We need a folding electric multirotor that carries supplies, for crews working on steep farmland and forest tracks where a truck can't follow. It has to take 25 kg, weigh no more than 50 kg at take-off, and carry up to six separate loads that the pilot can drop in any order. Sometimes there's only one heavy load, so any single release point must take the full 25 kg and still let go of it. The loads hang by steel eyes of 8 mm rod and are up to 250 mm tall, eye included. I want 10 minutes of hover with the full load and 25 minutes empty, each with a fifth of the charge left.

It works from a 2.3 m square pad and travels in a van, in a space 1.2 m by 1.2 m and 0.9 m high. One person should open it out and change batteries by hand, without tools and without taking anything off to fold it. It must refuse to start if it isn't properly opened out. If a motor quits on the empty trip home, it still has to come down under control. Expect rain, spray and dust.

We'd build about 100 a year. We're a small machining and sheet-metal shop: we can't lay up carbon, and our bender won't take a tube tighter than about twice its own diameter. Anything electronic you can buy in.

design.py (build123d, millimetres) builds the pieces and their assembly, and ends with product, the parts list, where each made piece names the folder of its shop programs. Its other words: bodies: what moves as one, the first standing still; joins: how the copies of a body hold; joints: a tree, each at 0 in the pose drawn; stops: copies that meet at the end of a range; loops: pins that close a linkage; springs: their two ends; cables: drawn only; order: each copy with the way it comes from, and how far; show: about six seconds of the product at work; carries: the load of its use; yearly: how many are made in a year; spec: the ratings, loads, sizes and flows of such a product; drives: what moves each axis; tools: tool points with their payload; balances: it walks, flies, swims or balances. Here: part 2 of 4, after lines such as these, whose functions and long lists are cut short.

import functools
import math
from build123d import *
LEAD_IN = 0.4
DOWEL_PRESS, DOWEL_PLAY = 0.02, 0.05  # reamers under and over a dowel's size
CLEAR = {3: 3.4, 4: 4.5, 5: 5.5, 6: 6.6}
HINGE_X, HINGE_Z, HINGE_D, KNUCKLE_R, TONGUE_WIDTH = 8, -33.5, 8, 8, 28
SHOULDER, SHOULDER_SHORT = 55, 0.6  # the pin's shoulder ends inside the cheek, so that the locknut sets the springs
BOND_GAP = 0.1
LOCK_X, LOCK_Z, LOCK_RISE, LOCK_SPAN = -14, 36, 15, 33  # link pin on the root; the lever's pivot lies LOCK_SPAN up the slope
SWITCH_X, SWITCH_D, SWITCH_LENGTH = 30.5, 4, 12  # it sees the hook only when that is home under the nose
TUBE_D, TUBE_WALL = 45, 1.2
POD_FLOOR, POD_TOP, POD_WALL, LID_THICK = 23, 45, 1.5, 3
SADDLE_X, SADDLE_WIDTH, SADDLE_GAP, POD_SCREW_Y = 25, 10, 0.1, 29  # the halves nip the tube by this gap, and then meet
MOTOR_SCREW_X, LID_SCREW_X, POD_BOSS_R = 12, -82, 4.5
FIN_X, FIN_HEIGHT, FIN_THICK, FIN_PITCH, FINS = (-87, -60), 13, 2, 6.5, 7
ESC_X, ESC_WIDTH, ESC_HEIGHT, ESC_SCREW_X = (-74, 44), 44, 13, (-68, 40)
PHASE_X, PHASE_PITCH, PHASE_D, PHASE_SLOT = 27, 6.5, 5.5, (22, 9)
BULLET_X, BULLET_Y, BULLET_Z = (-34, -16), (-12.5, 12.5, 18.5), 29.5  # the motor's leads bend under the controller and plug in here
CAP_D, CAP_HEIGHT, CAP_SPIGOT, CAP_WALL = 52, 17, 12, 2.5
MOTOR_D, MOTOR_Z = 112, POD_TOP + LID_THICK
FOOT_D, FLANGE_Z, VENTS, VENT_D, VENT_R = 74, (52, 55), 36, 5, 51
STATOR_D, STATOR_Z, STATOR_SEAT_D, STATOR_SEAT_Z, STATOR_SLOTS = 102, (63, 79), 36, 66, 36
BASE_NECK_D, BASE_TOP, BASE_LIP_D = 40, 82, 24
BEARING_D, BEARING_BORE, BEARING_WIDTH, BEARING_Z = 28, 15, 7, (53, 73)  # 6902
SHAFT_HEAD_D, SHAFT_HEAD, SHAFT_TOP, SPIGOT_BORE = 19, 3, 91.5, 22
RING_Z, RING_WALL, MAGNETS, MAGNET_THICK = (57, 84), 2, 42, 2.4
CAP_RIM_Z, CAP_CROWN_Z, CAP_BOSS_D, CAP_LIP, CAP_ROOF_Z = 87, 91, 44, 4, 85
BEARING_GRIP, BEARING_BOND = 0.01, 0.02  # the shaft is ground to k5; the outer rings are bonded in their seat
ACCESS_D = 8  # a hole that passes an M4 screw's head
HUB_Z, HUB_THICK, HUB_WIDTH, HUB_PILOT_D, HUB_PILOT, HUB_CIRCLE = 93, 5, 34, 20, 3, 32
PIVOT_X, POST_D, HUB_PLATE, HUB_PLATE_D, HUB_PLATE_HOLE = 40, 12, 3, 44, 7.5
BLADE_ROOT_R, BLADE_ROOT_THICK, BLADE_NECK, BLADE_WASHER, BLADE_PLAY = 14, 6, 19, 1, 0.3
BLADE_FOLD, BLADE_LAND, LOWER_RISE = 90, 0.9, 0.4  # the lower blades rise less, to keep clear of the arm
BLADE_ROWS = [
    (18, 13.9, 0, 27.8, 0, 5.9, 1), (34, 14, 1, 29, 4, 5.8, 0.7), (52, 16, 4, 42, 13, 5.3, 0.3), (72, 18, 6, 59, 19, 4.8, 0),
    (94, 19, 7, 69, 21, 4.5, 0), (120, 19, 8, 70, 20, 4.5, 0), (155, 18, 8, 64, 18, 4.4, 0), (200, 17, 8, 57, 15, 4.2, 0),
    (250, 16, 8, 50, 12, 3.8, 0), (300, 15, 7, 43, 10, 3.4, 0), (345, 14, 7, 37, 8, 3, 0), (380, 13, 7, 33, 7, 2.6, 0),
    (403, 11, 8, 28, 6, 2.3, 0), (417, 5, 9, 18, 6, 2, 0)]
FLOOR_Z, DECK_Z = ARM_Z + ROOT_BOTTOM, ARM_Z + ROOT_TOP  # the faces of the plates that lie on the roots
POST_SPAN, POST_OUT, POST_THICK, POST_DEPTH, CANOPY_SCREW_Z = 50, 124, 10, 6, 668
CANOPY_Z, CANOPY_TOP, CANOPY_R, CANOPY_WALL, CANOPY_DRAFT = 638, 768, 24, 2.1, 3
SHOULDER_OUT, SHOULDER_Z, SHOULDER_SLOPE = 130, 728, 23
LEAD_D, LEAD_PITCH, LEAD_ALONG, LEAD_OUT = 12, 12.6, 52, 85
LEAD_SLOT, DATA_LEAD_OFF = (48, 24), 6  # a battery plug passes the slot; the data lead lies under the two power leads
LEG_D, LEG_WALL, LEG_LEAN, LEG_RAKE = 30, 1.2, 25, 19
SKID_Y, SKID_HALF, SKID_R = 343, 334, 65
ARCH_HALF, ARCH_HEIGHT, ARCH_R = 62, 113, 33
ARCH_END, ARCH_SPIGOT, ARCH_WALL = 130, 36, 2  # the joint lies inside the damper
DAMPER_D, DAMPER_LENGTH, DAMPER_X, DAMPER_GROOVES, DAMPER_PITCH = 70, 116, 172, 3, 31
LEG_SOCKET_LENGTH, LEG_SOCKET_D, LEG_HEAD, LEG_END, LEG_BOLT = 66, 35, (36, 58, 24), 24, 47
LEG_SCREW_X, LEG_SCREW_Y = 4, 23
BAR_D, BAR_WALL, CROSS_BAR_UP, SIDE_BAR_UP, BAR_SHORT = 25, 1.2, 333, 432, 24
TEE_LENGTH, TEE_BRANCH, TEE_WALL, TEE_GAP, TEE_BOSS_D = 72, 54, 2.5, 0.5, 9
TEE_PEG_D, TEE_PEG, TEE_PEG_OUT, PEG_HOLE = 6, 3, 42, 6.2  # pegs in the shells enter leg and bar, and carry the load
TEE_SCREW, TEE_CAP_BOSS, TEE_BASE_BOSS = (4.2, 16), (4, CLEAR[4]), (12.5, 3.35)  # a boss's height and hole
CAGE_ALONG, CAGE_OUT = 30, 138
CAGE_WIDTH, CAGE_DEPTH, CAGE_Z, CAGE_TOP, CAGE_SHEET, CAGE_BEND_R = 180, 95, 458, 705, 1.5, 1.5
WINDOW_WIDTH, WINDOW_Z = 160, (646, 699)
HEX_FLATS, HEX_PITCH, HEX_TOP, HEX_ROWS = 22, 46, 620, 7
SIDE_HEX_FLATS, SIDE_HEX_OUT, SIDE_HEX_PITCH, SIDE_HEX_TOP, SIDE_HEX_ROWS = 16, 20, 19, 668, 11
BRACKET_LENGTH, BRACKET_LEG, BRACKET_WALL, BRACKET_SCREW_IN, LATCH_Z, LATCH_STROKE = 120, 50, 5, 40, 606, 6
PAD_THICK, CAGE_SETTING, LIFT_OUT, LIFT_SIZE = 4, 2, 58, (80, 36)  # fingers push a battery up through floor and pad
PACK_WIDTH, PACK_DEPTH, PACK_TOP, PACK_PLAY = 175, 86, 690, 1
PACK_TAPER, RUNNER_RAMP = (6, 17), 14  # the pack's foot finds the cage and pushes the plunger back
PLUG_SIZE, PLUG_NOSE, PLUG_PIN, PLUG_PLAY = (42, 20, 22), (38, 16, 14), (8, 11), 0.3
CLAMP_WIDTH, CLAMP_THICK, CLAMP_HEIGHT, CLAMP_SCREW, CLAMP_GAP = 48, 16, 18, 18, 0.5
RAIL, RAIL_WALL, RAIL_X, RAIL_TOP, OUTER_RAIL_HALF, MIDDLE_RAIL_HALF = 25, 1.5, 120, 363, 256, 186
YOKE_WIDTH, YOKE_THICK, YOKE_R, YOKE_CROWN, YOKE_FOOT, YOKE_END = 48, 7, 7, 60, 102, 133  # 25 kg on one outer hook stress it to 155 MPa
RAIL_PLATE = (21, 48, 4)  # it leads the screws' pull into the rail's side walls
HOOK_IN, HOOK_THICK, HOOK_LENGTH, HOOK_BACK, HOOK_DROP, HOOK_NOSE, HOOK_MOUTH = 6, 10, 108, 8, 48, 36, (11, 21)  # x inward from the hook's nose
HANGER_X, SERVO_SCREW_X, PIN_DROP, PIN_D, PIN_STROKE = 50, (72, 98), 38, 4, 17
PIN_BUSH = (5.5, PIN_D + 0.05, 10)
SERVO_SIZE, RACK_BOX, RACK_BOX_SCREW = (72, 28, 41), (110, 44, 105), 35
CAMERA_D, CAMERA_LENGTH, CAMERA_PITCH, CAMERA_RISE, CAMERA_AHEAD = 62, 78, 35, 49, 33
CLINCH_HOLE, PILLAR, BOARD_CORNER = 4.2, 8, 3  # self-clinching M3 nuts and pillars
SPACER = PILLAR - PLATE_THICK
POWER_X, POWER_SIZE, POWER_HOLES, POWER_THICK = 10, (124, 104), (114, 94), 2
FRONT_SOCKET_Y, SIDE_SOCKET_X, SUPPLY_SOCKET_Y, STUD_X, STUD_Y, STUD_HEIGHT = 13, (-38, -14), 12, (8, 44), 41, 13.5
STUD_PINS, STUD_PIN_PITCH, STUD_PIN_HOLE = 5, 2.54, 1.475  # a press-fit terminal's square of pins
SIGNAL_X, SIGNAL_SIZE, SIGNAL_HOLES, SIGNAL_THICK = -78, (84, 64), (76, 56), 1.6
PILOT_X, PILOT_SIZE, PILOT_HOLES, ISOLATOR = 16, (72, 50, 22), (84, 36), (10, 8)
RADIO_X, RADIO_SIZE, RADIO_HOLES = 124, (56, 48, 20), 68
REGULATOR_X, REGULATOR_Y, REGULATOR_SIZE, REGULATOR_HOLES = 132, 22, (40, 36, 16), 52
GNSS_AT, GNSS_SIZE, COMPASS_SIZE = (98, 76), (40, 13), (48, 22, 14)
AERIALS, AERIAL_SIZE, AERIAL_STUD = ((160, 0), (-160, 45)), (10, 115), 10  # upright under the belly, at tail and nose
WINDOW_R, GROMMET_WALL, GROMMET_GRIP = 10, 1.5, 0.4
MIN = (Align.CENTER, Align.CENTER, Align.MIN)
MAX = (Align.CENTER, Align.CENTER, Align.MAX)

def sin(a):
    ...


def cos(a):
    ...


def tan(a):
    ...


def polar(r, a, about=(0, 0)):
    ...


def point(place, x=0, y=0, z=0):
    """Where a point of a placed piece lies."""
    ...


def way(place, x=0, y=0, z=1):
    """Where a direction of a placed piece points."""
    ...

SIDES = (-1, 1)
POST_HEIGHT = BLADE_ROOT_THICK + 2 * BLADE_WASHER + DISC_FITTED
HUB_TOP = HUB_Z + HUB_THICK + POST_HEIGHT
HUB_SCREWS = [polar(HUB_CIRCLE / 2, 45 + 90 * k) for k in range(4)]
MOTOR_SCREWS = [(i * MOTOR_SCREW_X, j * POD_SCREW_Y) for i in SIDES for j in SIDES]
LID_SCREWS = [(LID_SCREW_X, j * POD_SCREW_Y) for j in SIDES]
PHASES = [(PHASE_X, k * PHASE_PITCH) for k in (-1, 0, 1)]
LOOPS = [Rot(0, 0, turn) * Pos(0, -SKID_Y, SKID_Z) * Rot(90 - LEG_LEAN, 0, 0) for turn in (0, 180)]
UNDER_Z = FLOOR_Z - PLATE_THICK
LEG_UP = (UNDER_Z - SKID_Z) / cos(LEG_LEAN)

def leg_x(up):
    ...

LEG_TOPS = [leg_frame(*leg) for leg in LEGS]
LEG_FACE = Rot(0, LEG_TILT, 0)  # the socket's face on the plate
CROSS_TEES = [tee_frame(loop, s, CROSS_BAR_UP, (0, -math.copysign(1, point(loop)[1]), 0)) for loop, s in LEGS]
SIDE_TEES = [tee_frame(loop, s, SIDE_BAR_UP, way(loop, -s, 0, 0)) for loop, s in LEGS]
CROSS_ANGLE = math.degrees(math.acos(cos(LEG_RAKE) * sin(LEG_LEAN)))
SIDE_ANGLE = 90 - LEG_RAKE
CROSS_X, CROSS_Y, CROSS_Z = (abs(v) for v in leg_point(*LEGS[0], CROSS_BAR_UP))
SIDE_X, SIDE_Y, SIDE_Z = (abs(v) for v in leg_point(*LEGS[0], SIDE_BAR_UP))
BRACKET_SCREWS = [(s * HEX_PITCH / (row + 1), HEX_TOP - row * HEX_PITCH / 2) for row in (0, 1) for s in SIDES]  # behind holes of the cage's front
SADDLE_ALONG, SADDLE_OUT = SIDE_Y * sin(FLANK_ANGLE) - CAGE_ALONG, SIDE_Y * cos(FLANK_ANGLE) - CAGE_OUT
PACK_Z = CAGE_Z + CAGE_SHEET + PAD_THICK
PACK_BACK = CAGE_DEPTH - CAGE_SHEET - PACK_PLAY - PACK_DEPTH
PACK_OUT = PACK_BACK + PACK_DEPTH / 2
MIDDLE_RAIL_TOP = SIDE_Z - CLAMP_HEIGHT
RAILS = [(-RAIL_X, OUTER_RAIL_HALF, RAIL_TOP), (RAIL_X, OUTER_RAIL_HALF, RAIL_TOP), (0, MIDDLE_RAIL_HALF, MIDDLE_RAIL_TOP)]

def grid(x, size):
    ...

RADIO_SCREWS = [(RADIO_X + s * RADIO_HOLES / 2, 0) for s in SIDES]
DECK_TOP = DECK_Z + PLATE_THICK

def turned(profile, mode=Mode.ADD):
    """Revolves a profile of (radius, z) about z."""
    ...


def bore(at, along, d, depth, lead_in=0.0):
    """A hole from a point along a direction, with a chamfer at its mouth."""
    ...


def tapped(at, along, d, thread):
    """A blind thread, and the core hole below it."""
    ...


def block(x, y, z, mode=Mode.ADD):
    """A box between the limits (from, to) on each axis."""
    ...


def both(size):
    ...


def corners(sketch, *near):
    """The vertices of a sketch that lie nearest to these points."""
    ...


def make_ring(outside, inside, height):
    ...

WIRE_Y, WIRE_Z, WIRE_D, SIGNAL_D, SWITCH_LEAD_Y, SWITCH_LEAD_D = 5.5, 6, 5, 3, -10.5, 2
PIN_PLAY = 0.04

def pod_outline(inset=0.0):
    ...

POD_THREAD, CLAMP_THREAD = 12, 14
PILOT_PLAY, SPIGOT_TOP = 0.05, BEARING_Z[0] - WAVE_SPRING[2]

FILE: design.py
ESC_SCREWS = [(ESC_SCREW_X[0], s * FIN_PITCH * 1.5) for s in SIDES] + [(ESC_SCREW_X[1], 0)]


def phase_slot(grow=0.0):
    with BuildSketch(mode=Mode.PRIVATE) as slot:
        with Locations((PHASE_X, 0)):
            SlotOverall(*(size + grow for size in PHASE_SLOT), rotation=90)
    return slot.sketch_local


def make_phase_grommet():  # it guards the motor's leads through lid and base
    with BuildPart() as grommet:
        with BuildSketch(Plane.XY.offset(POD_TOP)):
            add(phase_slot(GROMMET_GRIP))
            with Locations(PHASES):
                Circle(PHASE_D / 2 + 0.05, mode=Mode.SUBTRACT)
        extrude(amount=FLANGE_Z[1] - POD_TOP)
    return grommet.part


def make_pod_lid():
    with BuildPart() as lid:
        extrude(Pos(0, 0, POD_TOP) * pod_outline(), amount=LID_THICK)
        for k in range(FINS):  # they cool the controller, in the rotor's wash
            y = (k - (FINS - 1) / 2) * FIN_PITCH
            block(FIN_X, (y - FIN_THICK / 2, y + FIN_THICK / 2), (MOTOR_Z, MOTOR_Z + FIN_HEIGHT))
        r, top = (BEARING_D - PILOT_PLAY) / 2, SPIGOT_TOP  # the spigot centres the motor and bears the wave spring
        turned([(SPIGOT_BORE / 2, MOTOR_Z), (r, MOTOR_Z), (r, top - LEAD_IN), (r - LEAD_IN, top), (SPIGOT_BORE / 2, top)])
        extrude(phase_slot(), amount=MOTOR_Z, mode=Mode.SUBTRACT)
        for holes, d in ((MOTOR_SCREWS + LID_SCREWS, CLEAR[4]), (ESC_SCREWS, 3)):
            for x, y in holes:
                bore((x, y, POD_TOP), (0, 0, 1), d, LID_THICK)
    return lid.part


CAP_PLUG_D, CAP_BARB = TUBE_D - 2 * TUBE_WALL + 0.6, 0.25


def make_pod_cap():
    """Soft dome that plugs the tube's end with a barbed spigot."""
    r, plug = CAP_D / 2, CAP_PLUG_D / 2
    with BuildPart() as cap:
        with BuildSketch(Plane.XZ):
            with BuildLine():
                Polyline((plug - CAP_WALL - 0.6, 2), (plug - CAP_WALL - 0.2, -CAP_SPIGOT), (plug - 1, -CAP_SPIGOT), (plug - 0.2, 2 - CAP_SPIGOT), (plug + CAP_BARB - 0.1, -6), (plug - 0.1, -5.5), (plug, 0), (r, 0), (r, 2))
                TangentArc((0, CAP_HEIGHT), (r, 2), tangent=(1, 0))
                Line((0, CAP_HEIGHT), (0, CAP_HEIGHT - CAP_WALL - 0.5))
                TangentArc((0, CAP_HEIGHT - CAP_WALL - 0.5), (plug - CAP_WALL - 0.6, 2), tangent=(1, 0))
            make_face()
        revolve(axis=Axis.Z)
    return cap.part


# ================================================================ motor
BASE_WINDOWS, BASE_WINDOW_R, BASE_WINDOW_D = 18, 42.5, 9
BASE_POCKETS, BASE_POCKET = [polar(27.5, a) for a in (42, 143, 180, -143, -42)], (14, 4.5)  # they lighten the foot, between screws and leads


def make_motor_base():
    seat, lip_z, r = (STATOR_SEAT_D - BOND_GAP) / 2, BEARING_Z[1] + BEARING_WIDTH, (BEARING_D + BEARING_BOND) / 2
    with BuildPart() as base:
        turned([(r + LEAD_IN, MOTOR_Z), (FOOT_D / 2, MOTOR_Z), (FOOT_D / 2, FLANGE_Z[0]), (MOTOR_D / 2 - 1, FLANGE_Z[0]), (MOTOR_D / 2, FLANGE_Z[0] + 1), (MOTOR_D / 2, FLANGE_Z[1]),
                (BASE_NECK_D / 2, FLANGE_Z[1]), (BASE_NECK_D / 2, STATOR_SEAT_Z), (seat, STATOR_SEAT_Z), (seat, BASE_TOP - 1), (seat - 0.5, BASE_TOP),
                (BASE_LIP_D / 2, BASE_TOP), (BASE_LIP_D / 2, lip_z), (r, lip_z), (r, MOTOR_Z + LEAD_IN)])
        with BuildSketch(Plane.XY.offset(MOTOR_Z)):
            with PolarLocations(VENT_R, VENTS):
                Circle(VENT_D / 2)
            with PolarLocations(BASE_WINDOW_R, BASE_WINDOWS):
                Circle(BASE_WINDOW_D / 2)
            with Locations(MOTOR_SCREWS):
                Circle(CLEAR[4] / 2)
            add(phase_slot())
        extrude(amount=FLANGE_Z[1] - MOTOR_Z, mode=Mode.SUBTRACT)
        for x, y in BASE_POCKETS:
            bore((x, y, MOTOR_Z), (0, 0, 1), *BASE_POCKET)
    return base.part


SHAFT_THREAD, SHAFT_PILOT_D, SHAFT_SEAT_Z = 14, BEARING_BORE - 0.03, BEARING_Z[1] + BEARING_WIDTH - 1


def make_motor_shaft():
    r, pilot, step = (BEARING_BORE + BEARING_GRIP) / 2, SHAFT_PILOT_D / 2, SHAFT_SEAT_Z + 0.5
    with BuildPart() as shaft:
        turned([(0, BEARING_Z[0] - SHAFT_HEAD), (SHAFT_HEAD_D / 2, BEARING_Z[0] - SHAFT_HEAD), (SHAFT_HEAD_D / 2, BEARING_Z[0]), (r, BEARING_Z[0]), (r, SHAFT_SEAT_Z), (pilot, step),
                (pilot, SHAFT_TOP - LEAD_IN), (pilot - LEAD_IN, SHAFT_TOP), (0, SHAFT_TOP)])
        tapped((0, 0, SHAFT_TOP), (0, 0, -1), 6, SHAFT_THREAD)
    return shaft.part


SPACER_LENGTH = BEARING_Z[1] - BEARING_Z[0] - BEARING_WIDTH
INNER_SPACER = (18.5, BEARING_BORE + 0.2)


def make_inner_spacer():
    return make_ring(*INNER_SPACER, SPACER_LENGTH)


CAP_LIP_D, CAP_ROOM_D, CAP_BORE_TOP = MOTOR_D - 2 * RING_WALL - BOND_GAP, MOTOR_D - 2 * RING_WALL - 4, SHAFT_TOP + 0.5
CAP_STEP = (CAP_BOSS_D / 2, 39, 87)  # a second, deeper ring of the underside
CAP_ACCESS = [(s * math.hypot(MOTOR_SCREW_X, POD_SCREW_Y), 0) for s in SIDES]  # under the hub: turned to each of the motor's screws, they let it off whole


def make_rotor_cap():
    r, lip, room, low, nose = MOTOR_D / 2, CAP_LIP_D / 2, CAP_ROOM_D / 2, RING_Z[1] - CAP_LIP, BEARING_Z[1] + BEARING_WIDTH
    pilot, top = (HUB_PILOT_D - PILOT_PLAY) / 2, HUB_Z + HUB_PILOT
    with BuildPart() as cap:
        turned([(CLEAR[6] / 2, top), (CLEAR[6] / 2, CAP_BORE_TOP), (BEARING_BORE / 2, CAP_BORE_TOP), (BEARING_BORE / 2, nose + LEAD_IN), (BEARING_BORE / 2 + LEAD_IN, nose),
                (SHAFT_HEAD_D / 2, nose), (SHAFT_HEAD_D / 2, CAP_ROOF_Z), (CAP_STEP[0], CAP_ROOF_Z), (CAP_STEP[0], CAP_STEP[2]), (CAP_STEP[1], CAP_STEP[2]), (CAP_STEP[1], CAP_ROOF_Z),
                (room, CAP_ROOF_Z), (room, low), (lip - LEAD_IN, low), (lip, low + LEAD_IN), (lip, RING_Z[1]), (r, RING_Z[1]), (r, CAP_RIM_Z - 1), (r - 1.5, CAP_RIM_Z),
                (CAP_BOSS_D / 2, CAP_CROWN_Z), (CAP_BOSS_D / 2, HUB_Z), (pilot, HUB_Z), (pilot, top - LEAD_IN), (pilot - LEAD_IN, top)])
        for x, y in HUB_SCREWS:
            bore((x, y, HUB_Z), (0, 0, -1), 4, HUB_Z - CAP_ROOF_Z)
        for x, y in CAP_ACCESS:
            bore((x, y, HUB_Z), (0, 0, -1), ACCESS_D, HUB_Z - CAP_ROOF_Z)
    return cap.part


TERMINAL_Z = STATOR_Z[0] - 2


def make_stator():
    yoke, height = 36, STATOR_Z[1] - STATOR_Z[0]
    with BuildPart() as stator:
        with BuildSketch(Plane.XY.offset(STATOR_Z[0])):
            Circle(yoke + 3)
            with PolarLocations(yoke + 8, STATOR_SLOTS):
                Rectangle(12, 3)
            with PolarLocations(STATOR_D / 2 - 0.9, STATOR_SLOTS):
                Rectangle(1.6, 6.2)
            Circle(yoke, mode=Mode.SUBTRACT)
        extrude(amount=height)
        with Locations((0, 0, sum(STATOR_Z) / 2)):
            with PolarLocations(yoke + 8.2, STATOR_SLOTS):  # coils
                Box(9, 5.8, height + 6)
        with BuildSketch(Plane.XY.offset(STATOR_SEAT_Z)):  # carrier
            Circle(STATOR_SEAT_D / 2 + 3)
            Rectangle(2 * yoke + 2, 7)
            Rectangle(7, 2 * yoke + 2)
            Circle(STATOR_SEAT_D / 2, mode=Mode.SUBTRACT)
        extrude(amount=STATOR_Z[1] - STATOR_SEAT_Z)
        block((PHASE_X - 4, PHASE_X + 4), both(3 * PHASE_PITCH), (TERMINAL_Z, STATOR_SEAT_Z + 2))
    return stator.part


def make_magnet_ring():
    inner = MOTOR_D / 2 - RING_WALL
    with BuildPart() as ring:
        turned([(inner, RING_Z[0]), (MOTOR_D / 2, RING_Z[0]), (MOTOR_D / 2, RING_Z[1]), (inner, RING_Z[1])])
        with Locations((0, 0, sum(STATOR_Z) / 2)):
            with PolarLocations(inner - MAGNET_THICK / 2 + 0.1, MAGNETS):
                Box(MAGNET_THICK + 0.2, 6, STATOR_Z[1] - STATOR_Z[0] + 1)
    return ring.part


ESC_Z, ESC_EAR, ESC_END = POD_TOP - ESC_HEIGHT, 3, PHASE_X - 9


def make_speed_controller():
    with BuildPart() as esc:
        with BuildSketch(Plane.XY.offset(POD_TOP - ESC_EAR)):  # heat spreader
            with Locations((sum(ESC_X) / 2, 0)):
                RectangleRounded(ESC_X[1] - ESC_X[0], ESC_WIDTH, 6)
            with Locations(ESC_SCREWS):
                Circle(CLEAR[3] / 2, mode=Mode.SUBTRACT)
            add(phase_slot(-1), mode=Mode.SUBTRACT)
        extrude(amount=ESC_EAR)
        block((ESC_X[0] + 11, ESC_END), both(ESC_WIDTH), (ESC_Z + 4, POD_TOP - ESC_EAR))  # potted board
        block(both(12), both(18), (ESC_Z, ESC_Z + 4))  # plug block
        for y in BULLET_Y:  # sockets for the motor's bullet plugs
            block(BULLET_X, (y - 3.3, y + 3.3), (BULLET_Z - 3.3, ESC_Z + 4))
        with Locations([(ESC_X[0] + 26, k * 12.5, ESC_Z + 1) for k in (-1, 0, 1)]):  # capacitors
            Cylinder(5, 26, rotation=(0, 90, 0))
    return esc.part


# ================================================================ propeller
HUB_WALL_X, HUB_PILLAR = (PIVOT_X - BLADE_ROOT_R - 4.5, PIVOT_X - BLADE_ROOT_R - 0.3), (5, 12)


def hub_outline():
    with BuildSketch(mode=Mode.PRIVATE) as outline:
        SlotCenterToCenter(2 * PIVOT_X, HUB_WIDTH)
    return outline.sketch_local


def make_blade_hub():
    z, r = HUB_Z + HUB_THICK, POST_D / 2
    with BuildPart() as hub:
        extrude(Pos(0, 0, HUB_Z) * hub_outline(), amount=HUB_THICK)
        for s in SIDES:
            block([s * x for x in HUB_WALL_X], both(HUB_WIDTH), (z, HUB_TOP))  # a folded blade stops on this wall
            block(both(HUB_PILLAR[0]), (s * HUB_PILLAR[1], s * HUB_WIDTH / 2), (z, HUB_TOP))
            with Locations((s * PIVOT_X, 0, z)):
                Cylinder(r, POST_HEIGHT, align=MIN)
            bore((s * PIVOT_X, 0, HUB_TOP), (0, 0, -1), 6, HUB_TOP - HUB_Z)
        chamfer([e for e in hub.edges().filter_by(GeomType.CIRCLE).group_by(Axis.Z)[-1] if abs(e.radius - r) < 0.01], LEAD_IN)
        bore((0, 0, HUB_Z), (0, 0, 1), HUB_PILOT_D, HUB_THICK, LEAD_IN)
        for x, y in HUB_SCREWS:
            bore((x, y, HUB_Z), (0, 0, 1), CLEAR[4], HUB_THICK)
    return hub.part


def make_hub_plate():
    with BuildPart() as plate:
        with BuildSketch():
            add(hub_outline())
            Circle(HUB_PLATE_D / 2)
            with Locations([(s * PIVOT_X, 0) for s in SIDES]):
                Circle(CLEAR[6] / 2, mode=Mode.SUBTRACT)
            with Locations(HUB_SCREWS):  # the hub's screws pass, so that a propeller comes off whole
                Circle(HUB_PLATE_HOLE / 2, mode=Mode.SUBTRACT)
            Circle(5, mode=Mode.SUBTRACT)
        extrude(amount=HUB_PLATE)
    return plate.part


def blade_edges(row, hand):
    """The middle of the leading and of the trailing edge at a station."""
    x, ahead, high, chord, twist = row[:5]
    high *= LOWER_RISE if hand > 0 else 1
    return Vector(x, hand * ahead, high), Vector(x, hand * (ahead - chord * cos(twist)), high - chord * sin(twist))


def blade_skin(row, hand, up):
    """Control points of a cambered aerofoil's upper (1) or lower (-1) side; it grows square toward the root."""
    (nose, tail), (chord, _, thick, square) = blade_edges(row, hand), row[3:]
    blend = lambda foil, bar: [a + (b - a) * square for a, b in zip(foil, bar)]
    along = blend((0, 0.02, 0.3, 0.65, 1), (0, 0.02, 0.5, 0.98, 1))
    depth = blend((0, 1.05, 1.5, 0.55, 0), (0, 1.3, 0.93, 1.3, 0))
    camber = blend((0, 0.012, 0.07, 0.05, 0), (0, 0, 0, 0, 0))
    return [nose + (tail - nose) * f + Vector(0, 0, c * chord + up * (BLADE_LAND + (thick - BLADE_LAND) * h) / 2) for f, h, c in zip(along, depth, camber)]


def blade_section(row, hand):
    """The aerofoil, with a land at each edge."""
    top, bottom = blade_skin(row, hand, 1), blade_skin(row, hand, -1)
    return Face(Wire([Edge.make_bezier(*top), Edge.make_line(top[-1], bottom[-1]), Edge.make_bezier(*bottom[::-1]), Edge.make_line(bottom[0], top[0])]))


# Bought carbon-epoxy blades. At 3,550 rpm one pulls 2.6 kN: 28 MPa across its solid root, a tenth of what the laminate bears there.
def make_blade(hand):  # the steel bush in its eye is not drawn
    with BuildPart() as blade:
        with BuildSketch():
            Circle(BLADE_ROOT_R)
            Rectangle(BLADE_NECK, 2 * BLADE_ROOT_R, align=(Align.MIN, Align.CENTER))
        extrude(amount=BLADE_ROOT_THICK / 2, both=True)
        loft([blade_section(row, hand) for row in BLADE_ROWS])
        Hole((POST_D + BLADE_PLAY) / 2)
    return blade.part


def make_upper_blade():
    """Turns clockwise, seen from above."""
    return make_blade(-1)


def make_lower_blade():
    """Turns anticlockwise, so that a pair's torques cancel."""
    return make_blade(1)  # the opposite hand to the upper blade, without which the craft could not fly


# ================================================================ landing gear
LEG_TIP = LEG_UP - LEG_END * cos(LEG_RAKE)
LEG_POINTS = [(ARCH_END, 0), (SKID_HALF, 0), (leg_x(LEG_TIP), LEG_TIP)]
LEG_HOLES = {s: [(LOOPS[0].inverse() * place, d) for place, d in ((LEG_TOPS[n] * Pos(0, 0, -LEG_BOLT) * Rot(90, 0, 0), CLEAR[5]), (CROSS_TEES[n], PEG_HOLE), (SIDE_TEES[n], PEG_HOLE))]
             for n, s in enumerate(SIDES)}  # each along its place's z: the socket's bolt, and the pegs of both tees
ARCH_POINTS = [(s * x, y) for s in SIDES for x, y in ((ARCH_HALF, ARCH_HEIGHT), (ARCH_HALF, 0), (ARCH_END, 0))[::s]]


def make_leg(side):
    """Leg and one end of the skid; side is the end of the skid, seen from outside."""
    with BuildPart() as leg:
        with BuildLine() as path:
            FilletPolyline(*[(side * x, y) for x, y in LEG_POINTS], radius=SKID_R)
        with BuildSketch(Plane.YZ.offset(side * ARCH_END)):
            Circle(LEG_D / 2)
            Circle(LEG_D / 2 - LEG_WALL, mode=Mode.SUBTRACT)
        sweep(path=path.wire())
        for place, d in LEG_HOLES[side]:
            bore(point(place, 0, 0, -LEG_D), way(place), d, 2 * LEG_D)
    return leg.part


def make_left_leg():
    return make_leg(-1)


def make_right_leg():
    return make_leg(1)


# The dampers stand on the legs and the side bars tie these; the arch carries no landing load.
def make_skid_arch():  # its bends would stretch aluminium tube by 45%, twice what it bears, so it is a piece of its own
    r, spigot = LEG_D / 2 - ARCH_WALL, LEG_D / 2 - LEG_WALL - BOND_GAP
    with BuildPart() as arch:
        with BuildLine() as path:
            FilletPolyline(*ARCH_POINTS, radius=ARCH_R)
        with BuildSketch(Plane.YZ.offset(-ARCH_END)):
            Circle(LEG_D / 2)
            Circle(r, mode=Mode.SUBTRACT)
        sweep(path=path.wire())
        for s in SIDES:
            with BuildSketch():
                Polygon(*[(s * (ARCH_END + x), y) for x, y in ((-8, r + 0.5), (-8, r), (-3, spigot - ARCH_WALL), (ARCH_SPIGOT, spigot - ARCH_WALL), (ARCH_SPIGOT, spigot - 0.8),
                                                              (ARCH_SPIGOT - 1.5, spigot), (-3, spigot))][::s], align=None)
            revolve(axis=Axis.X)
    return arch.part


LEG_THREAD, LEG_FLATS, LEG_PLAY, LEG_ROOM = 11, 34, 0.1, 25


def make_leg_socket():
    with BuildPart() as socket:
        with BuildSketch(Plane.XY.offset(-LEG_HEAD[2])):
            RectangleRounded(*LEG_HEAD[:2], 14)
        extrude(amount=2 * LEG_HEAD[2])
        with BuildSketch(Plane.XY.offset(-LEG_SOCKET_LENGTH)):
            Circle(LEG_SOCKET_D / 2)
            Rectangle(2 * LEG_SOCKET_D, LEG_FLATS, mode=Mode.INTERSECT)
        extrude(amount=LEG_SOCKET_LENGTH - LEG_HEAD[2])
        split(bisect_by=Plane(LEG_FACE), keep=Keep.BOTTOM)
        bore((0, 0, -LEG_SOCKET_LENGTH), (0, 0, 1), LEG_D + LEG_PLAY, LEG_SOCKET_LENGTH - LEG_END, LEAD_IN)
        bore((0, 0, -LEG_SOCKET_LENGTH), (0, 0, 1), LEG_ROOM, 2 * LEG_SOCKET_LENGTH)
        bore((0, LEG_D, -LEG_BOLT), (0, -1, 0), CLEAR[5], 2 * LEG_D)
        for s in SIDES:
            tapped(point(LEG_FACE, LEG_SCREW_X, s * LEG_SCREW_Y), way(LEG_FACE, 0, 0, -1), 5, LEG_THREAD)
    return socket.part


DAMPER_BORE = LEG_D - 1


def make_foot_damper():
    r, half = DAMPER_D / 2, DAMPER_LENGTH / 2
    grooves = [(k - (DAMPER_GROOVES - 1) / 2) * DAMPER_PITCH for k in range(DAMPER_GROOVES)]
    with BuildPart() as damper:
        with BuildSketch(Plane.XZ) as section:
            Polygon((DAMPER_BORE / 2, -half - 3), (r, -half + 2), *[p for z in grooves for p in ((r, z - 3), (r - 4, z - 1.5), (r - 4, z + 1.5), (r, z + 3))],
                    (r, half - 2), (DAMPER_BORE / 2, half + 3), align=None)
            fillet(corners(section.sketch_local, (r, -half), (r, half)), 8)
            fillet(corners(section.sketch_local, *[(r, z + s * 3) for z in grooves for s in SIDES]), 2)
        revolve(axis=Axis.Z)
    return damper.part


def bar_sizes(reach):
    """Length of a bar between legs that stand this far to each side, and where the tees' pegs enter it."""
    return round(2 * (reach - BAR_SHORT)), [s * (reach - TEE_PEG_OUT) for s in SIDES]


def make_bar(reach):
    length, pegs = bar_sizes(reach)
    with BuildPart() as bar:
        Cylinder(BAR_D / 2, length)
        Hole(BAR_D / 2 - BAR_WALL)
        for z in pegs:
            bore((-BAR_D, 0, z), (1, 0, 0), PEG_HOLE, 2 * BAR_D)
    return bar.part


def make_cross_bar():
    return make_bar(CROSS_Y)


def make_side_bar():
    return make_bar(SIDE_X)


TEE_PIN_DRAFT = 0.6


def tee_screws(angle):
    """A screw in each crotch of leg and bar."""
    y, off = LEG_D / 2 + TEE_WALL + 4, BAR_D / 2 + TEE_WALL + 4
    return [(y / tan(angle) + s * off / sin(angle), y) for s in SIDES]


def tee_tubes(angle, grow, mode, past=0):
    with Locations(Rot(0, 90, 0) * Pos(0, 0, TEE_LENGTH / 12)):
        Cylinder(LEG_D / 2 + grow, TEE_LENGTH + 2 * past, mode=mode)
    with Locations(Plane((0, 0, 0), z_dir=(cos(angle), sin(angle), 0))):
        Cylinder(BAR_D / 2 + grow, TEE_BRANCH + past, align=MIN, mode=mode)


def make_tee(angle, side, boss):
    """One shell of a tee clamp: x up the leg, the bar at that angle toward side * y."""
    angle, (height, hole), screws = side * angle, boss, [(x, side * y) for x, y in tee_screws(angle)]
    with BuildPart() as tee:
        tee_tubes(angle, TEE_WALL, Mode.ADD)
        with BuildSketch(Plane.XY.offset(TEE_GAP)):  # gussets
            with Locations(screws):
                Circle(TEE_BOSS_D / 2 + 1)
            with Locations((TEE_LENGTH / 12, 0), polar(TEE_BRANCH - BAR_D / 2 - 2, angle)):
                Circle(BAR_D / 2)
            with Locations([(TEE_LENGTH / 12 + s * (TEE_LENGTH / 2 - 4), side * (LEG_D / 2 - 1)) for s in SIDES]):
                Circle(3)
            make_hull()
        extrude(amount=TEE_WALL - 0.5)
        with Locations([(x, y, TEE_GAP) for x, y in screws]):
            Cone(TEE_BOSS_D / 2 + height * tan(1.5), TEE_BOSS_D / 2, height - TEE_GAP, align=MIN)
        tee_tubes(angle, 0, Mode.SUBTRACT, past=10)
        with Locations((0, 0, LEG_D / 2 - TEE_PEG), (*polar(TEE_PEG_OUT, angle), BAR_D / 2 - TEE_PEG)):
            Cone(TEE_PEG_D / 2 - 0.1, TEE_PEG_D / 2, TEE_PEG + 0.5, align=MIN)
        split(bisect_by=Plane.XY.offset(TEE_GAP))
        for at, toward in [((TEE_LENGTH / 12 + s * TEE_LENGTH / 2, 0), 90 - 90 * s) for s in SIDES] + [(polar(TEE_BRANCH, angle), angle)]:  # draft on the ends
            with Locations(Pos(*at, 0) * Rot(0, 0, toward) * Rot(0, -1.5, 0)):
                block((-0.01, 3), both(LEG_D + 2 * TEE_WALL + 1), (-1, LEG_D), Mode.SUBTRACT)
        with Locations(screws):
            Cone(hole / 2, hole / 2 - (height + 1) * tan(TEE_PIN_DRAFT), height + 1, align=MIN, mode=Mode.SUBTRACT)
    return tee.part


def make_cross_tee_cap():
    return make_tee(CROSS_ANGLE, 1, TEE_CAP_BOSS)


def make_cross_tee_base():
    return make_tee(CROSS_ANGLE, -1, TEE_BASE_BOSS)


def make_side_tee_cap():
    return make_tee(SIDE_ANGLE, 1, TEE_CAP_BOSS)


def make_side_tee_base():
    return make_tee(SIDE_ANGLE, -1, TEE_BASE_BOSS)


# ================================================================ battery cages
FRONT_HEXES = [((k - (2 + row % 2) / 2) * HEX_PITCH, HEX_TOP - row * HEX_PITCH / 2) for row in range(HEX_ROWS) for k in range(3 + row % 2)]
SIDE_HEXES = [(y - CAGE_DEPTH / 2, SIDE_HEX_TOP - row * SIDE_HEX_PITCH) for row in range(SIDE_HEX_ROWS) for y in ((-SIDE_HEX_OUT, SIDE_HEX_OUT) if row % 2 else (0,))]
BACK_HEXES = [(x, z) for x, z in FRONT_HEXES if z < UNDER_Z - BRACKET_LEG - HEX_FLATS / 2]
CAGE_CORNER = CAGE_BEND_R + CAGE_SHEET
CAGE_FLOOR_WIDTH = CAGE_WIDTH - 2 * CAGE_CORNER - 1
SADDLE_HOLE = CLEAR[6]


def make_cage_front():
    """Outer face, both sides and the floor, folded from one blank."""
    low = CAGE_Z + CAGE_CORNER
    with BuildPart() as cage:
        with BuildSketch(Plane.XY.offset(low)):
            RectangleRounded(CAGE_WIDTH, 2 * CAGE_DEPTH, CAGE_CORNER)
            RectangleRounded(CAGE_WIDTH - 2 * CAGE_SHEET, 2 * (CAGE_DEPTH - CAGE_SHEET), CAGE_BEND_R, mode=Mode.SUBTRACT)
            split(bisect_by=Plane.XZ)
        extrude(amount=CAGE_TOP - low)
        with BuildSketch(Plane.YZ):
            with Locations((0, low + CAGE_DEPTH / 2 - CAGE_CORNER)):
                RectangleRounded(2 * CAGE_DEPTH, CAGE_DEPTH, CAGE_CORNER)
                RectangleRounded(2 * (CAGE_DEPTH - CAGE_SHEET), CAGE_DEPTH - 2 * CAGE_SHEET, CAGE_BEND_R, mode=Mode.SUBTRACT)
            with Locations((0, low)):
                Rectangle(CAGE_DEPTH, CAGE_CORNER, align=(Align.MAX, Align.MAX), mode=Mode.INTERSECT)
        extrude(amount=CAGE_FLOOR_WIDTH / 2, both=True)
        with BuildSketch(Plane.XZ.offset(CAGE_DEPTH)):
            with Locations(FRONT_HEXES):
                RegularPolygon(HEX_FLATS / 2, 6, major_radius=False)
            with Locations((0, sum(WINDOW_Z) / 2)):
                RectangleRounded(WINDOW_WIDTH, WINDOW_Z[1] - WINDOW_Z[0], 2)
        extrude(amount=-CAGE_SHEET, mode=Mode.SUBTRACT)
        with BuildSketch(Plane.YZ):
            with Locations(SIDE_HEXES):
                RegularPolygon(SIDE_HEX_FLATS / 2, 6, major_radius=False)
        extrude(amount=CAGE_WIDTH, both=True, mode=Mode.SUBTRACT)
        with BuildSketch(Plane.XY.offset(CAGE_Z)):  # one hole takes the saddle's screw, the other drains
            with Locations([(s * SADDLE_ALONG, -SADDLE_OUT) for s in SIDES]):
                Circle(SADDLE_HOLE / 2)
            with Locations((0, -LIFT_OUT)):
                SlotOverall(*LIFT_SIZE)
        extrude(amount=CAGE_SHEET, mode=Mode.SUBTRACT)
    return cage.part


def make_cage_back():
    with BuildPart() as back:
        with BuildSketch(Plane.XZ):
            with Locations((0, CAGE_Z + CAGE_SHEET)):
                Rectangle(CAGE_WIDTH - 2 * CAGE_SHEET, CAGE_TOP - CAGE_Z - CAGE_SHEET, align=(Align.CENTER, Align.MIN))
            with Locations((0, sum(WINDOW_Z) / 2)):
                RectangleRounded(WINDOW_WIDTH, WINDOW_Z[1] - WINDOW_Z[0], 2, mode=Mode.SUBTRACT)
            with Locations(BACK_HEXES):
                RegularPolygon(HEX_FLATS / 2, 6, major_radius=False, mode=Mode.SUBTRACT)
            with Locations(BRACKET_SCREWS):  # slots let the cage settle on its saddle
                SlotCenterToCenter(CAGE_SETTING, CLEAR[4], rotation=90, mode=Mode.SUBTRACT)
            with Locations((0, LATCH_Z)):
                SlotCenterToCenter(CAGE_SETTING, 11, rotation=90, mode=Mode.SUBTRACT)
        extrude(amount=CAGE_SHEET)
    return back.part


BRACKET_WINDOWS = [(at, along, d) for s in SIDES for at, along, d in (((s * POST_SPAN / 2, BRACKET_LEG / 2 + 2, UNDER_Z), (0, 0, -1), 24), ((s * HEX_PITCH, 0, UNDER_Z - BRACKET_LEG + 14), (0, 1, 0), 18))]

def make_cage_bracket():
    with BuildPart() as bracket:
        block(both(BRACKET_LENGTH), (0, BRACKET_LEG), (UNDER_Z - BRACKET_WALL, UNDER_Z))
        block(both(BRACKET_LENGTH), (0, BRACKET_WALL), (UNDER_Z - BRACKET_LEG, UNDER_Z))
        for x, z in BRACKET_SCREWS:
            bore((x, 0, z), (0, 1, 0), 4, BRACKET_WALL)
        bore((0, 0, LATCH_Z), (0, 1, 0), 10, BRACKET_WALL)  # M10 x 1 for the index plunger
        for x, y, d in [(s * POST_SPAN, CAGE_OUT - POST_OUT, CLEAR[4]) for s in SIDES] + [(0, BRACKET_SCREW_IN, 5)]:
            bore((x, y, UNDER_Z), (0, 0, -1), d, BRACKET_WALL)
        for window in BRACKET_WINDOWS:
            bore(*window, BRACKET_WALL)
    return bracket.part


def make_battery_pad():
    with BuildPart() as pad:
        with BuildSketch():
            with Locations((0, -CAGE_DEPTH / 2)):
                RectangleRounded(CAGE_WIDTH - 14, CAGE_DEPTH - 10, 6)
            with Locations([(s * SADDLE_ALONG, 0) for s in SIDES]):
                SlotOverall(2 * SADDLE_OUT + 16, 16, rotation=90, mode=Mode.SUBTRACT)
            with Locations((0, -LIFT_OUT)):
                SlotOverall(*LIFT_SIZE, mode=Mode.SUBTRACT)
        extrude(amount=PAD_THICK)
    return pad.part


def plug_nose(grow=0.0):
    """One cut corner keys the plug."""
    with BuildSketch(mode=Mode.PRIVATE) as nose:
        Rectangle(PLUG_NOSE[0] + grow, PLUG_NOSE[1] + grow)
        key = corners(nose.sketch_local, PLUG_NOSE[:2])
        fillet([v for v in nose.vertices() if v.X < 0 or v.Y < 0], 3)
        chamfer(corners(nose.sketch_local, (key[0].X, key[0].Y)), 4)
    return nose.sketch_local


PLUG_POLES, PLUG_SIGNALS = [(s * PLUG_SIZE[0] / 4, 0) for s in SIDES], grid(0, (4, 6))


def make_battery():
    (taper, taper_height), well = PACK_TAPER, PACK_TOP - PLUG_NOSE[2] - 1
    with BuildPart() as pack:
        with BuildSketch(Plane.XY.offset(PACK_Z)):
            with Locations((0, -PACK_OUT)):
                RectangleRounded(PACK_WIDTH - 2 * taper, PACK_DEPTH - 2 * taper, 3)
        with BuildSketch(Plane.XY.offset(PACK_Z + taper_height)) as body:
            with Locations((0, -PACK_OUT)):
                RectangleRounded(PACK_WIDTH, PACK_DEPTH, 3)
        loft()
        extrude(body.sketch, amount=PACK_TOP - PACK_Z - taper_height)
        chamfer(pack.edges().group_by(Axis.Z)[-1], 1)
        face, foot = -CAGE_SHEET - PACK_PLAY / 2, PACK_Z + taper_height
        with BuildSketch(*[Plane.YZ.offset(s * (PACK_WIDTH / 2 - 10)) for s in SIDES]):  # ramped runners
            Polygon((-PACK_BACK, foot), (face, foot + RUNNER_RAMP), (face, PACK_TOP - 4), (-PACK_BACK, PACK_TOP - 4), align=None)
        extrude(amount=4, both=True)
        extrude(Pos(0, -PACK_OUT, well) * plug_nose(PLUG_PLAY), amount=PACK_TOP - well, mode=Mode.SUBTRACT)  # the pins stand sunk in a well
        for pins, d in ((PLUG_POLES, PLUG_PIN[0]), (PLUG_SIGNALS, 1)):
            with Locations([(x, y - PACK_OUT, well) for x, y in pins]):
                Cylinder(d / 2, PLUG_PIN[1], align=MIN)
        bore((0, -PACK_BACK, LATCH_Z), (0, -1, 0), 8, 6)  # the latch's seat
    return pack.part


def make_battery_plug():
    with BuildPart() as plug:
        with BuildSketch():
            RectangleRounded(*PLUG_SIZE[:2], 4)
        extrude(amount=PLUG_SIZE[2])
        fillet(plug.edges().group_by(Axis.Z)[-1], 1.5)
        extrude(plug_nose(), amount=-PLUG_NOSE[2])  # the other pack keeps a pulled plug live, so its contacts lie deep in an insulating nose
        for pins, d in ((PLUG_POLES, PLUG_PIN[0]), (PLUG_SIGNALS, 1)):
            for x, y in pins:
                bore((x, y, -PLUG_NOSE[2]), (0, 0, 1), d, PLUG_PIN[1], LEAD_IN)
    return plug.part


def make_grommet():  # split, so that it goes round the leads after their plug has passed the canopy; it grips each of them
    length, width = LEAD_SLOT[0], LEAD_SLOT[1] / cos(SHOULDER_SLOPE)
    with BuildPart() as grommet:
        for grow, low, high in ((2, -CANOPY_WALL - 2, -CANOPY_WALL), (0, -CANOPY_WALL, 0), (4, 0, 1.5)):
            with BuildSketch(Plane.XY.offset(low)):
                SlotOverall(length + grow, width + grow)
            extrude(amount=high - low)
        with Locations([(s * LEAD_PITCH / 2, 0) for s in SIDES]):
            Hole(LEAD_D / 2)
        with Locations((0, -DATA_LEAD_OFF)):
            Hole(SIGNAL_D / 2)
    return grommet.part


LATCH_NOSE, LATCH_THREAD, LATCH_HEX = PACK_BACK - 1.5, 17, 10
LATCH_SHOULDER = LATCH_THREAD - LATCH_NOSE


def make_latch_body():  # z toward the knob, from the cage's back
    with BuildPart() as body:
        turned([(0, -LATCH_NOSE), (5, -LATCH_NOSE), (5, LATCH_SHOULDER), (0, LATCH_SHOULDER)])
        with BuildSketch(Plane.XY.offset(LATCH_SHOULDER)):
            RegularPolygon(6, 6, major_radius=False)
        extrude(amount=LATCH_HEX)
        Hole(2.53)
    return body.part


def make_latch_pin():
    top, tip = LATCH_SHOULDER + LATCH_HEX, -LATCH_NOSE - LATCH_STROKE
    with BuildPart() as pin:
        turned([(0, tip), (2, tip), (2.5, tip + 0.5), (2.5, top), (6, top), (6, top + 7), (10.5, top + 10), (10.5, top + 14), (9, top + 16), (0, top + 16)])
    return pin.part


# ================================================================ load rack and camera
def make_bar_clamp():
    with BuildPart() as clamp:
        with BuildSketch(Plane.XZ) as side:
            Polygon(*[(s * CLAMP_WIDTH / 2, z) for s, z in ((-1, CLAMP_GAP), (1, CLAMP_GAP), (1, CLAMP_HEIGHT), (-1, CLAMP_HEIGHT))], align=None)
            fillet(side.vertices().group_by(Axis.Y)[-1], 2)
            Circle(BAR_D / 2, mode=Mode.SUBTRACT)
        extrude(amount=CLAMP_THICK / 2, both=True)
        for s in SIDES:
            bore((s * CLAMP_SCREW, 0, 0), (0, 0, 1), CLEAR[4], CLAMP_HEIGHT)
    return clamp.part


SADDLE_HEIGHT, SADDLE_THREAD = CAGE_Z - SIDE_Z, 10


def make_cage_saddle():  # upper half of a bar clamp that also props the cage
    with BuildPart() as saddle:
        with BuildSketch(Plane.XZ):
            half = [(CLAMP_WIDTH / 2, CLAMP_GAP), (CLAMP_WIDTH / 2, CLAMP_HEIGHT + 3), (7, SADDLE_HEIGHT)]
            Polygon(*half, *[(-x, z) for x, z in half[::-1]], align=None)
            Circle(BAR_D / 2, mode=Mode.SUBTRACT)
        extrude(amount=CLAMP_THICK / 2, both=True)
        for s in SIDES:
            tapped((s * CLAMP_SCREW, 0, CLAMP_GAP), (0, 0, 1), 4, CLAMP_THREAD)
        tapped((0, 0, SADDLE_HEIGHT), (0, 0, -1), 5, SADDLE_THREAD)
    return saddle.part


RAIL_CLAMP_Y, YOKE_SCREW_Y = [s * (SIDE_Y + j * CLAMP_SCREW) for s in SIDES for j in SIDES], [s * CLAMP_SCREW for s in SIDES]


def rail_holes(half, hung=()):
    """Where holes enter a rail, the way they go, and their size. The yoke's screws go right through; the heads of the others lie inside, behind an access hole."""
    hooks = [s * (half - HOOK_IN - x) for s in SIDES for x in (HANGER_X, *SERVO_SCREW_X)]
    rows = (YOKE_SCREW_Y, (CLEAR[4], CLEAR[4])), (hung, (CLEAR[4], ACCESS_D)), (hooks, (ACCESS_D, CLEAR[4]))
    return [((0, y, z), (0, 0, into), d) for spots, sizes in rows for y in spots for (z, into), d in zip(((0, -1), (-RAIL, 1)), sizes)]


def make_rail(half, hung=()):
    """Square tube along y, its top at z = 0."""
    with BuildPart() as rail:
        with BuildSketch(Plane.XZ):
            with Locations((0, -RAIL / 2)):
                RectangleRounded(RAIL, RAIL, RAIL_WALL + 0.5)
                RectangleRounded(RAIL - 2 * RAIL_WALL, RAIL - 2 * RAIL_WALL, 0.5, mode=Mode.SUBTRACT)
        extrude(amount=half, both=True)
        for hole in rail_holes(half, hung):
            bore(*hole, RAIL / 2)
    return rail.part


def make_outer_rail():
    return make_rail(OUTER_RAIL_HALF)


def make_middle_rail():
    return make_rail(MIDDLE_RAIL_HALF, RAIL_CLAMP_Y)


def make_rail_plate():
    with BuildPart() as plate:
        with BuildSketch():
            RectangleRounded(*RAIL_PLATE[:2], 3)
            with Locations([(0, y) for y in YOKE_SCREW_Y]):
                Circle(CLEAR[4] / 2, mode=Mode.SUBTRACT)
        extrude(amount=RAIL_PLATE[2])
    return plate.part


YOKE_DROP = MIDDLE_RAIL_TOP - RAIL_TOP
YOKE_LINE = [(s * x, z + YOKE_THICK / 2) for s in SIDES for x, z in ((YOKE_CROWN, 0), (YOKE_FOOT, -YOKE_DROP), (YOKE_END, -YOKE_DROP))[::s]]  # middle of the strip


def make_rack_yoke():
    with BuildPart() as yoke:
        with BuildSketch(Plane.XZ):
            with BuildLine():
                FilletPolyline(*YOKE_LINE, radius=YOKE_R + YOKE_THICK / 2)
            trace(line_width=YOKE_THICK)
        extrude(amount=YOKE_WIDTH / 2, both=True)
        for s in SIDES:
            for x, _, top in RAILS:
                bore((x, s * CLAMP_SCREW, top - MIDDLE_RAIL_TOP), (0, 0, 1), 4, YOKE_THICK)
            bore((s * RACK_BOX_SCREW, 0, 0), (0, 0, 1), CLEAR[4], YOKE_THICK)
    return yoke.part


def make_release_hook():
    """Hangs under a rail's end on a screw of its own; the servo's pin shuts its mouth."""
    a, b = HOOK_MOUTH
    with BuildPart() as hook:
        with BuildSketch(Plane.XZ) as side:
            Polygon((a + 2, 0), (a - 2, -12), (-2, -20), (-2, -HOOK_DROP + 10), (a - 4, -HOOK_DROP), (a, -HOOK_DROP), (a, -PIN_DROP + 6), (b, -PIN_DROP + 6), (b, -HOOK_DROP),
                    (HOOK_NOSE, -HOOK_DROP + 2), (HOOK_NOSE, -HOOK_BACK), (HOOK_LENGTH, -HOOK_BACK), (HOOK_LENGTH, 0), align=None)
            fillet(corners(side.sketch_local, (a - 2, -12), (-2, -20), (-2, -HOOK_DROP + 10)), 6)
            with Locations(((a + b) / 2, -PIN_DROP + 6)):
                SlotOverall(2 * (b - a), b - a, rotation=90, mode=Mode.SUBTRACT)
        extrude(amount=HOOK_THICK / 2, both=True)
        bore((HOOK_NOSE, 0, -PIN_DROP), (-1, 0, 0), PIN_D + 0.2, HOOK_NOSE + 5)
        bore((HOOK_NOSE, 0, -PIN_DROP), (-1, 0, 0), PIN_BUSH[0] - DOWEL_PRESS, HOOK_NOSE - b)
        bore((HANGER_X, 0, 0), (0, 0, -1), 4, HOOK_BACK)
        for x in SERVO_SCREW_X:
            bore((x, 0, 0), (0, 0, -1), CLEAR[4], HOOK_BACK)
    return hook.part


SERVO_X = HOOK_NOSE + 1


def make_release_servo():
    length, width, height = SERVO_SIZE
    with BuildPart() as servo:
        with BuildSketch(Plane.XZ):
            Polygon((SERVO_X, -HOOK_BACK), (SERVO_X, -HOOK_BACK - height + 4), (SERVO_X + 30, -HOOK_BACK - height + 4), (SERVO_X + 34, -HOOK_BACK - height), (SERVO_X + length + 10, -HOOK_BACK - height),
                    (SERVO_X + length + 10, -HOOK_BACK - height + 18), (SERVO_X + length - 4, -HOOK_BACK - height + 24), (SERVO_X + length - 4, -HOOK_BACK), align=None)
        extrude(amount=width / 2, both=True)
        fillet(servo.edges().filter_by(Axis.Y), 2)
        bore((SERVO_X, 0, -PIN_DROP), (1, 0, 0), PIN_D + 0.1, PIN_STROKE + 15)
        for x in SERVO_SCREW_X:
            bore((x, 0, -HOOK_BACK), (0, 0, -1), 4, 12)
    return servo.part


def make_release_pin():
    tip, r = HOOK_MOUTH[0] - 6, PIN_D / 2
    with BuildPart() as pin:
        turned([(0, tip), (r - 0.6, tip), (r, tip + 0.6), (r, SERVO_X + 14), (0, SERVO_X + 14)])
    return pin.part


def make_rack_controller():
    with BuildPart() as box:
        with BuildSketch():
            RectangleRounded(*RACK_BOX[:2], 5)
        extrude(amount=RACK_BOX[2])
        fillet(box.edges().group_by(Axis.Z)[-1], 3)
        for s in SIDES:
            bore((s * RACK_BOX_SCREW, 0, 0), (0, 0, 1), 4, 10)
    return box.part


def make_camera_head():
    """Pilot camera in a ring of lamps, in a finned case; it looks along -x."""
    r = CAMERA_D / 2
    with BuildPart() as head:
        with BuildSketch(Plane.YZ.offset(-CAMERA_AHEAD)):
            with Locations((0, CAMERA_RISE)):
                Circle(r)
        extrude(amount=CAMERA_LENGTH)
        with BuildSketch(Plane.YZ.offset(8 - CAMERA_AHEAD)):
            with Locations((0, CAMERA_RISE)):
                with PolarLocations(r, 13, start_angle=-45, angular_range=270, endpoint=True):
                    Rectangle(8, 5)
        extrude(amount=CAMERA_LENGTH, mode=Mode.SUBTRACT)
        block(both(CLAMP_WIDTH), both(CLAMP_THICK), (CLAMP_HEIGHT, CAMERA_RISE - r + 4))
        bore((-CAMERA_AHEAD, 0, CAMERA_RISE), (1, 0, 0), CAMERA_D - 6, 2)
        for s in SIDES:
            bore((s * CLAMP_SCREW, 0, CLAMP_HEIGHT), (0, 0, 1), 4, 12)
    return head.part


def make_camera_glass():
    with BuildPart() as glass:
        Cylinder(CAMERA_D / 2 - 3, 2, align=MIN)
    return glass.part


# ================================================================ electronics
def make_board(size, holes, thick):
    with BuildPart() as board:
        with BuildSketch():
            RectangleRounded(*size, BOARD_CORNER)
            with GridLocations(*holes, 2, 2):
                Circle(1.6, mode=Mode.SUBTRACT)
        extrude(amount=thick)
    return board.part


def make_power_board():
    with BuildPart() as board:
        add(make_board(POWER_SIZE, POWER_HOLES, POWER_THICK))
        with Locations([(x, s * STUD_Y) for x in STUD_X for s in SIDES]):
            with GridLocations(STUD_PIN_PITCH, STUD_PIN_PITCH, STUD_PINS, STUD_PINS):
                Hole(STUD_PIN_HOLE / 2)
    return board.part


def make_signal_board():
    return make_board(SIGNAL_SIZE, SIGNAL_HOLES, SIGNAL_THICK)


EAR = 3


def make_module(size, ears):
    """A sealed, finned case with a screw lug at each of these places."""
    with BuildPart() as module:
        with BuildSketch():
            RectangleRounded(*size[:2], 4)
        extrude(amount=size[2])
        with Locations((0, 0, size[2])):
            with GridLocations(0, 5, 1, int(size[1] / 5) - 1):
                Box(size[0], 2.5, 6, mode=Mode.SUBTRACT)
        with BuildSketch():
            with Locations([(x - math.copysign(4, x), y) for x, y in ears]):
                SlotCenterToCenter(8, 9)
            with Locations(ears):
                Circle(CLEAR[3] / 2, mode=Mode.SUBTRACT)
        extrude(amount=EAR)
    return module.part


def make_flight_controller():
    return make_module(PILOT_SIZE, grid(0, PILOT_HOLES))


def make_radio():
    return make_module(RADIO_SIZE, [(x - RADIO_X, y) for x, y in RADIO_SCREWS])


def make_regulator():
    return make_module(REGULATOR_SIZE, [(s * REGULATOR_HOLES / 2, 0) for s in SIDES])


def make_isolator():
    d, height = ISOLATOR
    with BuildPart() as isolator:
        turned([(0, -5), (1.5, -5), (1.5, 0), (d / 2, 0), (d / 2, height), (1.5, height), (1.5, height - 5), (0, height - 5)])
    return isolator.part


def make_gnss_antenna():
    with BuildPart() as antenna:
        Cylinder(GNSS_SIZE[0] / 2, GNSS_SIZE[1], align=MIN)
        fillet(antenna.edges().group_by(Axis.Z)[-1], 4)
    return antenna.part


def make_radio_antenna():
    r, length = AERIAL_SIZE[0] / 2, AERIAL_SIZE[1]
    with BuildPart() as antenna:
        turned([(0, -length), (r - 2, -length), (r - 1, 1 - length), (r, -20), (r + 1, -18), (r + 1, 0), (3, 0), (3, AERIAL_STUD), (0, AERIAL_STUD)])
    return antenna.part


def make_compass():
    with BuildPart() as compass:
        with BuildSketch():
            RectangleRounded(*COMPASS_SIZE[:2], 4)
        extrude(amount=COMPASS_SIZE[2])
        fillet(compass.edges().group_by(Axis.Z)[-1], 2)
        for s in SIDES:
            bore((s * CLAMP_SCREW, 0, 0), (0, 0, 1), 4, 11)
    return compass.part


def make_arm_switch():
    with BuildPart() as switch:
        Cylinder(SWITCH_D / 2, SWITCH_LENGTH, align=MAX)
    return switch.part


# ================================================================ standard parts
def make_screw(d, length, button=False):
    """ISO 4762, or ISO 7380."""
    head, high, key = ({3: (5.7, 1.65, 2), 4: (7.6, 2.2, 2.5), 5: (9.5, 2.75, 3), 6: (10.5, 3.3, 4)} if button else {3: (5.5, 3, 2.5), 4: (7, 4, 3), 5: (8.5, 5, 4), 6: (10, 6, 5)})[d]
    crown = [(head / 2, 0.15 * high), (0.44 * head, 0.45 * high), (0.34 * head, 0.8 * high), (0.62 * key, high)] if button else [(head / 2, 0.9 * high), (0.45 * head, high)]
    with BuildPart() as screw:
        turned([(0, -length), (0.38 * d, -length), (d / 2, 0.12 * d - length), (d / 2, 0), (head / 2, 0), *crown, (0, high)])
        with BuildSketch(Plane.XY.offset(high)):
            RegularPolygon(key / 2, 6, major_radius=False)
        extrude(amount=-0.55 * high, mode=Mode.SUBTRACT)
    return screw.part


SHOULDER_HEAD, SHOULDER_THREAD = (13, 5.5), 11


def make_hinge_pin():
    """ISO 7379 shoulder screw with an M6 end."""
    r, (head_d, head), end = (HINGE_D - PIN_PLAY) / 2, SHOULDER_HEAD, -SHOULDER - SHOULDER_THREAD
    with BuildPart() as pin:
        turned([(0, head), (0, end), (2.3, end), (3, end + 0.7), (3, -SHOULDER), (r - LEAD_IN, -SHOULDER), (r, LEAD_IN - SHOULDER), (r, 0),
                (head_d / 2, 0), (head_d / 2, head - 0.6), (head_d / 2 - 0.6, head)])
        with BuildSketch(Plane.XY.offset(head)):
            RegularPolygon(2, 6, major_radius=False)
        extrude(amount=-0.6 * head, mode=Mode.SUBTRACT)
    return pin.part


def make_tee_screw():
    """Pan-head screw for plastics."""
    d, length = TEE_SCREW
    with BuildPart() as screw:
        turned([(0, -length), (0.4, -length), (d / 2, 0.8 * d - length), (d / 2, 0), (4, 0), (4, 2), (2.6, 3.5), (0, 3.5)])
        with Locations((0, 0, 3.5)):
            Box(4, 0.9, 2, align=MAX, mode=Mode.SUBTRACT)
            Box(0.9, 4, 2, align=MAX, mode=Mode.SUBTRACT)
    return screw.part


def make_locknut(d):
    """ISO 7040."""
    flats, body, high = {5: (8, 4.7, 6.2), 6: (10, 5.2, 7)}[d]
    with BuildPart() as nut:
        with BuildSketch():
            RegularPolygon(flats / 2, 6, major_radius=False)
        extrude(amount=body)
        turned([(0, body), (0.47 * flats, body), (0.4 * flats, high), (0, high)])
        Hole(d / 2)
    return nut.part


def make_thin_nut(d, flats, high):
    with BuildPart() as nut:
        with BuildSketch():
            RegularPolygon(flats / 2, 6, major_radius=False)
        extrude(amount=high)
        Hole(d / 2)
    return nut.part


def make_disc_spring(size, fitted):
    outside, inside, thick = size
    with BuildPart() as spring:
        turned([(outside / 2, 0), (outside / 2, thick), (inside / 2, fitted), (inside / 2, fitted - thick)])
    return spring.part


def make_clinch_nut():
    with BuildPart() as nut:
        turned([(1.5, -0.9), (CLINCH_HOLE / 2, -0.9), (CLINCH_HOLE / 2, 0), (3.15, 0), (3.15, 1.5), (1.5, 1.5)])
    return nut.part


SET_SCREW = 4


def make_set_screw():
    """ISO 4026 M4."""
    with BuildPart() as screw:
        turned([(0, -SET_SCREW), (1.5, -SET_SCREW), (2, 0.5 - SET_SCREW), (2, 0), (0, 0)])
        with BuildSketch():
            RegularPolygon(1, 6, major_radius=False)
        extrude(amount=-1.6, mode=Mode.SUBTRACT)
    return screw.part


def make_clip():
    """DIN 6799 4."""
    with BuildPart() as clip:
        with BuildSketch():
            Circle(4.5)
            Circle(2, mode=Mode.SUBTRACT)
            Polygon((0, -1.5), (5, -1.7), (5, 1.7), (0, 1.5), align=None, mode=Mode.SUBTRACT)
        extrude(amount=0.7)
    return clip.part


def make_dowel(d, length):
    """ISO 2338."""
    with BuildPart() as dowel:
        Cylinder(d / 2, length, align=MIN)
        chamfer(dowel.edges().filter_by(GeomType.CIRCLE), d / 10)
    return dowel.part


# ================================================================ where each copy stands
OVER = Rot(180, 0, 0)
TO_X, TO_Y, TO_MINUS_Y = Rot(0, 90, 0), Rot(-90, 0, 0), Rot(90, 0, 0)  # turn a piece's z that way


def on(frames, *places):
    return [frame * place for frame in frames for place in places]


def spots(holes, z, turn=Location()):
    return [Pos(x, y, z) * turn for x, y in holes]


def between_tees(tees, a, b):
    """A bar's place: z along it, x along the pegs of its two tees."""
    start, end = Vector(point(tees[a])), Vector(point(tees[b]))
    return Location(Plane((start + end) / 2, x_dir=way(tees[a]), z_dir=end - start))


def both_windows(window):
    (x, y), _ = window
    return spots([(x, s * y) for s in SIDES], DECK_Z)


def across(at, y, turn):
    """In an arm's side view."""
    return Pos(at[0], y, at[1]) * turn


HINGE_AT, LOCK_AT = (HINGE_X, HINGE_Z), (LOCK_X, LOCK_Z)
POWER_TOP, SIGNAL_TOP = FLOOR_Z + SPACER + POWER_THICK, DECK_TOP + SPACER + SIGNAL_THICK
ISOLATORS = spots(grid(PILOT_X, PILOT_HOLES), DECK_TOP)
